**Two-port solvent delivery cap for GL25 bottles**

**Who needs it and why**
- Laboratories that feed a chromatograph or dosing pump from small glass bottles.
- Solvent leaves by one tube while air enters by a second connection. Bottles are changed often, with the tubes still connected to the instrument.

**Fits**
- GL25 glass neck: thread 24.8 mm outside, pitch 3.5 mm, right hand. Bore 13 to 19 mm. Every lip offers a sealing circle at 20 mm diameter.
- Two customer fittings, 1/4-28 UNF flat-bottom, heads 9.4 mm across. They need a flat floor 6.4 to 8.5 mm deep. Some plugs are threaded right to the nose.
- Tube of 3.2 mm outside diameter, passing unbroken into the bottle.

**Goals and targets**
- Changing a bottle twists the tubes by no more than 30°.
- With the cap loose, the connections can be aimed anywhere in a full circle with less than 20 N mm.
- At least 2 mm between the fitting heads.
- Seals by hand at no more than 1.5 N m; no leak at 7 kPa.
- Survives a 30 N upward pull on the tubes.
- Spilled drops run off the top.

**Limits**
- Cap no wider than 40 mm, so that fingers fit between bottles in a tray.
- Reaches no more than 13 mm below the bottle's lip.
- No more than 20 g without fittings, so that a near-empty bottle stays steady.

**Environment**
- Water, ethanol, methanol and acetonitrile. Nothing that liquid or vapour touches may swell, dissolve or bleed additives.
- 4 °C to autoclaving at 121 °C, cap loose. Rinsed without being taken apart.

**Volume and making**
- 5,000 a year.
- We are a laboratory plastics maker. There is money for one new mould, and assembly is by hand with a small press.

The designer's answer:

**What the cap has to withstand**

The main load is the customer's own hand. Closing torque divides by the thread's lead term, its friction and the friction under the cap's shoulder. With friction of 0.2 that is 3.5/2π + 0.2 × 12 + 0.2 × 10.3 = 5.0 mm. I rate closing at 1.2 N m, which gives 1,200/5.0 = 240 N; I design for 250 N. The brief's limit of 1.5 N m gives 300 N. If the faces are wet and friction falls to 0.1, the same torque gives 1,500/2.8 = 540 N, and nothing may break there.

Pressure hardly counts: 7 kPa over a 20 mm circle lifts with 2.2 N. The 30 N pull on the tubes is the other real load.

**1. The part that turns is separate from the part that holds the tubes**

A one-piece cap would be simplest, but it would wind the tubes up by more than two turns at each bottle change. So a collar screws onto the bottle and turns round an insert that carries both ports.

The split also divides the materials. The insert and its seal are PTFE, which resists all four solvents and the autoclave. The collar meets only spills, and vapour when loose, and can be polypropylene, which also bears 121 °C. A PTFE collar would bring the cap from 14 g to about 22 g, over the limit.

**2. The insert goes in from above, and its seal is its lower flange**

The insert needs a stop above the collar's shoulder and another below it. There are three ways to get them:
- *Insert from below.* Its head would have to pass the 19 mm opening, 9.5 mm from the axis. The port mouths already reach about 9.4 mm, so no useful wall would remain.
- *Insert from above with its own lower flange.* A 22.2 mm flange would have to squeeze by 14% to pass the opening. A solid flange stiff enough to take the clamp load won't do that.
- *Insert from above, with a separate ring fitted from below.* The stem drops through freely, and the ring serves as both flange and bottle seal.

I take the third. The head is 26.2 mm across and rests on the collar's top. The ring, 22.2 mm across, passes the 22.8 mm thread crests with 0.3 mm a side and overlaps the shoulder by 1.6 mm a side.

The neck has 0.3 mm of diametral play in the opening. Heated by 100 K, it grows by about 18.7 × 0.013 = 0.24 mm, which leaves 0.06 mm if the collar lags behind. The tolerances of neck and opening must fit in that, or the play must grow. End play is 0.5 mm, which also gives rinse water a way out.

**3. A hard ridge seals on the glass**

An elastomer ring risks swelling and bleeding. A soft expanded-PTFE washer would forgive a chipped lip better, but it could not hold itself on the insert or act as a flange. So the gasket is solid PTFE.

Solid PTFE needs pressure to bed in. A flat face over the whole ring has 133 mm² and would see only 1.9 MPa at 250 N. A ridge at 20 mm diameter with a 0.5 mm land has 31 mm² and sees 8 MPa, close to the material's yield of about 10 MPa. At 540 N the ridge flattens by about 0.16 mm of its 0.7 mm height, until its wider land carries the load.

The shoulder bears on the gasket's back almost straight above the ridge, so the clamp force passes from collar to glass and the barb takes none of it. Both faces slope at 20°. The slope turns 250 N into 250 × tan 20° = 91 N of inward squeeze, which presses the gasket onto the stem at every closing and renews that second seal.

**4. A barb keeps the gasket on**

The gasket's 18 mm bore is 0.1 mm tight on the 18.1 mm stem. An 18.5 mm barb stretches it by 2.8% as it goes on, then sits in a groove with 0.1 mm of room. A 30 N pull on the tubes bears on 11.5 mm² of barb, or 2.6 MPa.

**5. The ports lean outward by 10°**

The mouths sit 12.2 mm apart. Upright ports at that spacing would put the edge of the thread relief 9.35 mm from the axis, exactly the neck's radius, so they would break through. Moved inward to keep 1.1 mm of wall, they would leave the fitting heads only 0.6 mm apart.

Leaning the ports solves both problems. The heads clear by 2.9 mm at the mouths and by more above. The reliefs keep about 1.1 mm of wall to the neck and 3.2 mm between each other. Both passages leave the stem within an 11.5 mm circle, inside the smallest bottle bore.

Each floor is 7.5 mm deep on the port's axis. The last 2.4 mm above it is a 6.5 mm relief, so a plug threaded to its nose still reaches the floor. The passage is 3.3 mm for the 3.2 mm tube. The top is an 18° cone, which sheds drips.

**6. The collar is sized for fingers and for the neck**

The thread is the GL25 cap form: 25.2 mm major diameter, 3.5 mm pitch. When closed, the collar reaches 11.3 mm below the lip, leaving at most 10.3 mm, or 2.9 pitches, for thread engagement. The lead angle is 2.7°, so friction holds it closed.

The grip is 32 mm over 36 ribs, with a 35 mm band below. At 1.2 N m the fingers push with 1,200/32 = 38 N on each side, and the ribs give them an edge to push on.

The shoulder is 1.7 mm thick at its chamfered edge and 3.1 mm further out. I estimate about 17 MPa at its root at 540 N, still to be tested; polypropylene yields near 30 MPa.

The collar's top slopes down outward at 18° from the head's edge. Left flat, it would be a ledge 2.8 mm wide where drops could rest. The slope starts 0.5 mm outside the thread, so the shoulder keeps its 3.1 mm.

**Making 5,000 a year**

- **Collar:** injection moulded in polypropylene; this is the one mould. The thread needs an unscrewing core. Ribs and flutes run along the draw with 0.5° of draft. The band would be 4.9 mm thick, so a groove cores it out from below. Four webs across the groove lead melt in and hold the collar while the core unscrews.
- **Insert:** turned from PTFE bar, since PTFE can't be injection moulded. The ports are cut in jaws tilted by 10°. Their mouths break out on a sloping face, so they are chamfered on the mill.
- **Gasket:** turned from PTFE tube, with the ridge cut last so that no jaw marks it.
- **Bought parts:** none. Fittings, tubes and valves are the customer's.

**Assembly**

1. Wash the insert and blow chips out of the ports.
2. Drop it into the collar from above. The barb clears the opening by 0.25 mm a side.
3. Turn both over onto a nest under the head.
4. Press the gasket onto the stem until it snaps behind the barb, with a sleeve that spares the ridge. I expect about 70 N, to be confirmed.
5. Check that the insert spins and stays captive. Leak-test samples on a reference neck.

**Check against the brief**

| Target | Verdict |
|---|---|
| Tube twist up to 30° | To be tested. The insert may be dragged along only under load, over an estimated last 10° |
| Aiming under 20 N mm | Met without tubes: 0.08 N × 0.2 × 11.7 mm = 0.2 N mm. Connected tubes may press down with 20/(0.2 × 11.7) = 8.5 N at most; their real push is to be measured |
| Fitting heads 2 mm apart | Met: 2.9 mm at the closest place |
| Flat floor 6.4 to 8.5 mm deep | Met: 7.5 mm on the axis, about 7.0 to 8.0 mm round the sloping mouth, 8.2 mm under the head's high edge |
| GL25 neck, bore 13 to 19 mm | Met when centred: 0.2 mm a side round the glass thread, ridge land from 19.5 mm, passages within 11.5 mm. Sealing off centre on a 19 mm bore is to be tested |
| Plugs threaded to the nose | Met: the 6.5 mm relief reaches the floor |
| 3.2 mm tube passes | Met: 3.3 mm passage |
| Seal at 1.5 N m, no leak at 7 kPa | To be tested on real bottles |
| 30 N pull | To be tested; 2.6 MPa on the barb |
| Drips run off | To be tested on a closed cap: its insert stands 0.5 mm up, and drops may creep in under the head, which would then need a drip lip. The 18° cone sheds them, and the collar's top round it has the same slope, falling 0.9 mm over its 2.8 mm. The shoulder's strength must be tested in this shape before the mould is cut |
| Width 40 mm | Met: 35 mm |
| 13 mm below the lip | Met: 11.3 mm |
| Mass 20 g | Met: 14 g |
| Solvents, 4 to 121 °C | Met by material for the PTFE parts. The collar's polypropylene grade and blue pigment must be soaked in the solvents to show that they don't bleed; sealing after autoclaving to be tested |
| Rinsed without being taken apart | Not shown: it is meant to drain through ports and end play, but the gap round the neck is 0.15 mm a side. If that holds water in a rinsing trial, the neck needs drain slots |
| One new mould | Met: the collar's |

**Weak spots that stay open**

- The solid ridge follows only about 0.1 mm of waviness in a lip, by estimate. A chipped bottle may leak; the buyer must say whether such bottles can be discarded.
- PTFE creeps and the collar has little spring, so the cap may need retightening. If a trial shows that within one bottle's use, the clamp needs a spring.
- The passages converge, and their axes cross about 22 mm below the lip. A second dip tube has to bend past the first.
- The port threads are soft PTFE and will strip if a fitting is forced. A safe torque must be found and given to the user.

design.py (build123d, millimetres) builds the pieces and their assembly, and ends with product, the parts list, where each made piece names the folder of its shop programs. Its other words: bodies: what moves as one, the first standing still; joins: how the copies of a body hold; joints: a tree, each at 0 in the pose drawn; stops: copies that meet at the end of a range; order: each copy with the way it comes from, and how far; show: about six seconds of the product at work; yearly: how many are made in a year; spec: the ratings, loads, sizes and flows of such a product.

FILE: design.py
from math import radians, tan

from build123d import *


# Collar
BAND_D, BAND_H, BAND_EDGE_R = 35, 4, 0.3
COLLAR_H = 17.5
GRIP_D = 32
RIBS, FLUTE_R, FLUTE_DEPTH, FLUTE_FOOT_R = 36, 1.2, 0.7, 0.6
DRAFT = 0.5  # ribs and flutes lean in toward the top
GL_D, GL_PITCH = 25.2, 3.5  # GL25 cap thread, DIN 168-1, one start, right hand, crests 22.8
MOUTH_LEAD, THREAD_START = 0.6, 1  # cone that leads the bottle in
CORING_D, CORING_W, CORING_H, CORING_R = 30, 1.3, 2.3, 0.5  # groove that cores out the band
WEBS, WEB_W = 4, 3  # across the groove; they lead the melt in and hold the collar while its core unscrews
SHOULDER_T, OPENING_D, OPENING_LEAD = 2.5, 19, 0.8
SEAT_SLOPE = 20  # the shoulder's underside presses the gasket down on the bottle and in on the stem
CORNER_R = 1.2  # inside the collar

# Insert; z = 0 is the underside of its head, which is too wide for the collar's thread: its stem drops in from above
SKIRT_D, SKIRT_LAND, SKIRT_H = 26.2, 0.6, 1.8
RIM_D, RIM_H, RIM_EDGE_R = 25, 3.5, 0.3
CONE_SLOPE, APEX_R = 18, 3
PLAY, END_PLAY = 0.3, 0.5  # of the neck in the collar, on the diameter and along the axis
STEM_D, STEM_H, STEM_LEAD = 18.1, 3, 0.2  # below the neck; it carries the gasket
BARB_D, BARB_DOWN, BARB_LAND, BARB_LEAD_H = 18.5, 0.9, 0.2, 0.7  # keeps the gasket on, and takes no clamp load
NECK_D = OPENING_D - PLAY
STEP_Z = -SHOULDER_T - END_PLAY
BARB_Z = STEP_Z - BARB_DOWN
FOOT_Z = STEP_Z - STEM_H
APEX_Z = RIM_H + RIM_D / 2 * tan(radians(CONE_SLOPE))

# Ports: 1/4-28 UNF, flat bottom
PORT_D, PORT_PITCH, PORT_CHAMFER = 6.35, 0.907, 0.25
PORT_R, PORT_SIDES = 6.1, (0, 180)
PORT_TILT = 10  # outward lean of the bores under the cone
FLOOR_DEPTH, RELIEF_D, RELIEF_W = 7.5, 6.5, 2.4  # the thread runs out into a relief, so that a plug reaches the floor
PASSAGE_D, PASSAGE_DEPTH = 3.3, 13  # right through, for 1/8 inch tube
THREAD_DEPTH = FLOOR_DEPTH - RELIEF_W
PORT_Z = APEX_Z - PORT_R * tan(radians(CONE_SLOPE))
PORTS = [Rot(0, 0, side) * Pos(PORT_R, 0, PORT_Z) * Rot(0, PORT_TILT, 0) for side in PORT_SIDES]

# Gasket: a solid ring between shoulder and bottle, drawn from the insert's origin
GASKET_D, GASKET_BORE = 22.2, 18  # passes the thread's crests, and is tight on the stem
RIDGE_D, RIDGE_LAND, RIDGE_H = 20, 0.5, 0.7  # beds into the lip of a GL25 neck, with 8 MPa at 250 N
BARB_PLAY = 0.1  # round the barb
RIDGE_Z = FOOT_Z - RIDGE_H
SEAT_DROP = (GASKET_D - OPENING_D) / 2 * tan(radians(SEAT_SLOPE))
CEILING = COLLAR_H - SHOULDER_T - SEAT_DROP
TOP_DROP = (GRIP_D - SKIRT_D) / 2 * tan(radians(CONE_SLOPE))  # the collar's top sheds drips at the cone's slope

INSERT_PLACE = Location((0, 0, COLLAR_H), (0, 0, 45))
ON_BASE = (Align.CENTER, Align.CENTER, Align.MIN)


def lean(height):
    return height * tan(radians(DRAFT))


def make_collar():
    grip_h = COLLAR_H - BAND_H
    with BuildPart() as flute:
        Cone(FLUTE_R, FLUTE_R + lean(grip_h), grip_h, align=ON_BASE)
        fillet(flute.faces().sort_by(Axis.Z)[0].edges(), FLUTE_FOOT_R)
    with BuildPart() as coring:
        with BuildSketch(Plane.XZ) as groove:
            with Locations((CORING_D / 2, 0)):
                Trapezoid(CORING_W, CORING_H, 90 - 2 * DRAFT, align=(Align.CENTER, Align.MIN))
            fillet(groove.vertices().group_by(Axis.Y)[-1], CORING_R)
        revolve(axis=Axis.Z)
        with PolarLocations(CORING_D / 2, WEBS):
            Box(2 * CORING_W, WEB_W, BAND_H, align=ON_BASE, mode=Mode.SUBTRACT)
    with BuildPart() as collar:
        # Band, cored from below
        Cone(BAND_D / 2, BAND_D / 2 - lean(BAND_H), BAND_H, align=ON_BASE)
        fillet(collar.faces().sort_by(Axis.Z)[-1].edges(), BAND_EDGE_R)
        add(coring.part, mode=Mode.SUBTRACT)
        # Grip; the flutes leave the ribs between them
        with Locations((0, 0, BAND_H)):
            Cone(GRIP_D / 2, GRIP_D / 2 - lean(grip_h), grip_h, align=ON_BASE)
            with PolarLocations(GRIP_D / 2 - FLUTE_DEPTH + FLUTE_R, RIBS, start_angle=180 / RIBS):
                add(flute.part, mode=Mode.SUBTRACT)
        # Top, sloping down outward from the edge of the insert's head
        with BuildSketch(Plane.XZ):
            Polygon((SKIRT_D / 2, COLLAR_H), (GRIP_D / 2, COLLAR_H - TOP_DROP), (GRIP_D / 2, COLLAR_H), align=None)
        revolve(axis=Axis.Z, mode=Mode.SUBTRACT)
        # Mouth, thread, the shoulder's conical seat and its opening
        with BuildSketch(Plane.XZ) as bore:
            Polygon((0, 0), (GL_D / 2 + MOUTH_LEAD, 0), (GL_D / 2, THREAD_START), (GL_D / 2, CEILING),
                    (GASKET_D / 2, CEILING), (OPENING_D / 2, COLLAR_H - SHOULDER_T), (OPENING_D / 2, COLLAR_H - OPENING_LEAD),
                    (OPENING_D / 2 + OPENING_LEAD, COLLAR_H), (0, COLLAR_H), align=None)
            fillet([v for v in bore.vertices() if v.X > GASKET_D / 2 + PLAY and v.Y > 0], CORNER_R)
        revolve(axis=Axis.Z, mode=Mode.SUBTRACT)
    return collar.part


def make_insert():
    with BuildPart() as insert:
        # Stem with its barb, neck, skirt, rim and cone
        with BuildSketch(Plane.XZ) as section:
            Polygon((0, FOOT_Z), (STEM_D / 2 - STEM_LEAD, FOOT_Z), (STEM_D / 2, FOOT_Z + STEM_LEAD),
                    (STEM_D / 2, BARB_Z - BARB_LAND - BARB_LEAD_H), (BARB_D / 2, BARB_Z - BARB_LAND), (BARB_D / 2, BARB_Z),
                    (STEM_D / 2, BARB_Z), (STEM_D / 2, STEP_Z),
                    (NECK_D / 2, STEP_Z), (NECK_D / 2, -OPENING_LEAD), (NECK_D / 2 + OPENING_LEAD, 0),
                    (SKIRT_D / 2, 0), (SKIRT_D / 2, SKIRT_LAND), (RIM_D / 2, SKIRT_H), (RIM_D / 2, RIM_H),
                    (0, APEX_Z), align=None)
            fillet(section.vertices().sort_by(Axis.Y)[-2], RIM_EDGE_R)
            # Rounded apex
            mirror(about=Plane.YZ)
            fillet(section.vertices().sort_by(Axis.Y)[-1], APEX_R)
            split(bisect_by=Plane.YZ)
        revolve(axis=Axis.Z)
        # Ports, each a thread with a chamfered mouth, a relief over the ferrule seat and a tube passage
        for port in PORTS:
            with Locations(port):
                Hole(PORT_D / 2, THREAD_DEPTH)
            chamfer(insert.edges(Select.LAST).filter_by(GeomType.BSPLINE), PORT_CHAMFER)
            with Locations(port * Pos(0, 0, -FLOOR_DEPTH)):
                Cylinder(RELIEF_D / 2, RELIEF_W, align=ON_BASE, mode=Mode.SUBTRACT)
            with Locations(port):
                Hole(PASSAGE_D / 2, PASSAGE_DEPTH)
    return insert.part


def make_gasket():
    with BuildPart() as gasket:
        # Ridge, outside, conical back, and the bore with a groove for the barb
        with BuildSketch(Plane.XZ):
            Polygon((GASKET_BORE / 2, FOOT_Z), ((RIDGE_D - RIDGE_LAND) / 2, RIDGE_Z), ((RIDGE_D + RIDGE_LAND) / 2, RIDGE_Z),
                    (GASKET_D / 2, FOOT_Z), (GASKET_D / 2, STEP_Z - SEAT_DROP), (OPENING_D / 2, STEP_Z), (GASKET_BORE / 2, STEP_Z),
                    (GASKET_BORE / 2, BARB_Z + BARB_PLAY), (BARB_D / 2 + BARB_PLAY, BARB_Z + BARB_PLAY),
                    (BARB_D / 2 + BARB_PLAY, BARB_Z - BARB_LAND - BARB_PLAY),
                    (GASKET_BORE / 2, BARB_Z - BARB_LAND - BARB_LEAD_H - BARB_PLAY), align=None)
        revolve(axis=Axis.Z)
    return gasket.part


if __name__ == "__main__":
    assembly = Compound(children=[
        Location((0, 0, 0)) * make_collar(),  # Collar-1
        INSERT_PLACE * make_insert(),  # Insert-1
        INSERT_PLACE * make_gasket(),  # Gasket-1
    ])


def in_port(port, depth):
    return tuple((port * Pos(0, 0, -depth)).position)


GL_THREAD = {"male": False, "d": GL_D, "pitch": GL_PITCH, "from": [0, 0, THREAD_START], "to": [0, 0, CEILING]}
HEAD_GRIP = [RIM_D / 2, 0, COLLAR_H + RIM_H]
RIB_GRIP = [GRIP_D / 2, 0, (BAND_H + COLLAR_H) / 2]
VENT, SUCTION = (INSERT_PLACE * port for port in PORTS)
PORT_MOUTH = in_port(SUCTION, 0)
TUBE_D, TEST_BAR = 3.2, 0.07

product = {
    "name": "GL25 two-port solvent delivery cap",
    "yearly": 5000,
    "pieces": {
        "Collar": {"folder": "collar", "material": "PP", "finish": "#2070e4 plastic", "threads": [GL_THREAD]},
        "Insert": {"folder": "insert", "material": "PTFE", "finish": "#d2d2d8 plastic", "threads": [
            {"male": False, "d": PORT_D, "pitch": PORT_PITCH, "from": in_port(port, 0), "to": in_port(port, THREAD_DEPTH)} for port in PORTS]},
        "Gasket": {"folder": "gasket", "material": "PTFE", "finish": "white plastic"},
    },
    "bodies": {"collar": ["Collar-1"], "insert": ["Insert-1", "Gasket-1"]},
    "joins": [["Gasket-1", "Insert-1", "snap"]],
    # The insert turns freely in the collar; the bottle's lip lifts it until the gasket meets the shoulder
    "joints": [{"name": "swivel", "type": "turn-slide", "on": "collar", "moves": "insert", "at": [0, 0, COLLAR_H], "axis": [0, 0, 1],
                "range": {"slide": [0, END_PLAY]}}],
    "stops": [{"joint": "swivel.slide", "at": 0, "between": ["Insert-1", "Collar-1"]},
              {"joint": "swivel.slide", "at": END_PLAY, "between": ["Gasket-1", "Collar-1"]}],
    "order": [{"put": ["Collar-1"]},
              {"put": ["Insert-1"], "from": [0, 0, 1], "travel": 10},
              {"put": ["Gasket-1"], "from": [0, 0, -1], "travel": 15}],
    "show": [{"move": {"swivel.turn": 360}, "seconds": 3},
             {"move": {"swivel.slide": END_PLAY}, "seconds": 0.5},
             {"move": {"swivel.turn": 0}, "seconds": 2},
             {"move": {"swivel.slide": 0}, "seconds": 0.5}],
    "spec": {
        "size": [BAND_D, BAND_D, 25], "grams": 14,
        "mates": [["Collar-1", "GL25 cap"], ["Insert-1", "1/4-28 port"]],
        "wetted": ["Insert-1", "Gasket-1"],
        "meets": ["water", "ethanol", "methanol", "acetonitrile", "autoclave"], "range_c": [4, 121], "bar": TEST_BAR,
        "flows": [{"of": "solvent", "bar": TEST_BAR, "in": in_port(SUCTION, FLOOR_DEPTH + 3), "out": in_port(SUCTION, 1), "bore": TUBE_D},
                  {"of": "air", "bar": TEST_BAR, "in": in_port(VENT, 1), "out": in_port(VENT, FLOOR_DEPTH + 3), "bore": TUBE_D}],
        "loads": [{"on": "Gasket-1", "newtons": 250, "way": [0, 0, 1]},  # the bottle's lip, at a closing torque of 1200 N mm
                  {"on": "Insert-1", "newtons": 30, "way": [0, 0, 1]}],  # a tug on the tubes
        "acts": [
            {"act": "aim the ports", "joint": "swivel.turn", "from": 0, "to": 180, "grip": "Insert-1", "at": HEAD_GRIP, "hold": "Collar-1",
             "by": [["Insert-1", "Collar-1"]], "curve": [[0, 0], [2, 0.2], [10, 0.15], [180, 0.15]], "source": "worked"},
            {"act": "feed the tube", "mate": "1/8 inch tube", "from": 0, "to": 80, "grip": "Insert-1", "at": PORT_MOUTH, "hold": "Insert-1",
             "by": ["the curved tube rubbing in the passage"], "curve": [[0, 0], [FLOOR_DEPTH, 0.2], [PASSAGE_DEPTH, 1.5], [80, 1.5]], "source": "usual values"},
            {"act": "fitting nut", "mate": "1/4-28 fitting", "from": 0, "to": 1800, "grip": "Insert-1", "at": PORT_MOUTH, "hold": "Insert-1",
             "by": ["thread friction", "ferrule on the port's floor"], "curve": [[0, 5], [1600, 20], [1700, 100], [1800, 250]], "source": "usual values"},
            {"act": "screw cap close", "mate": "GL25 neck", "from": 0, "to": 900, "grip": "Collar-1", "at": RIB_GRIP, "hold": "bottle",
             "by": [["Collar-1", "Gasket-1"], "thread friction", "gasket on the bottle's lip"], "curve": [[0, 10], [839, 30], [890, 40], [895, 400], [900, 1000]], "source": "usual values"},
            {"act": "screw cap open", "mate": "GL25 neck", "from": 900, "to": 0, "grip": "Collar-1", "at": RIB_GRIP, "hold": "bottle",
             "by": [["Collar-1", "Gasket-1"], "thread friction", "gasket on the bottle's lip"], "curve": [[900, 0], [898, 500], [894, 200], [890, 30], [0, 10]], "source": "usual values"},
            {"act": "lift", "mate": "GL25 neck", "from": 0, "to": 80, "grip": "Collar-1", "at": RIB_GRIP, "hold": "bottle",
             "by": ["weight"], "curve": [[0, 0.14], [80, 0.14]], "source": "worked"},
            {"act": "fitting nut loosen", "mate": "1/4-28 fitting", "from": 1800, "to": 0, "grip": "Insert-1", "at": PORT_MOUTH, "hold": "Insert-1",
             "by": ["thread friction", "ferrule on the port's floor"], "curve": [[1800, 0], [1795, 150], [1700, 60], [1600, 20], [0, 5]], "source": "usual values"},
        ],
    },
}
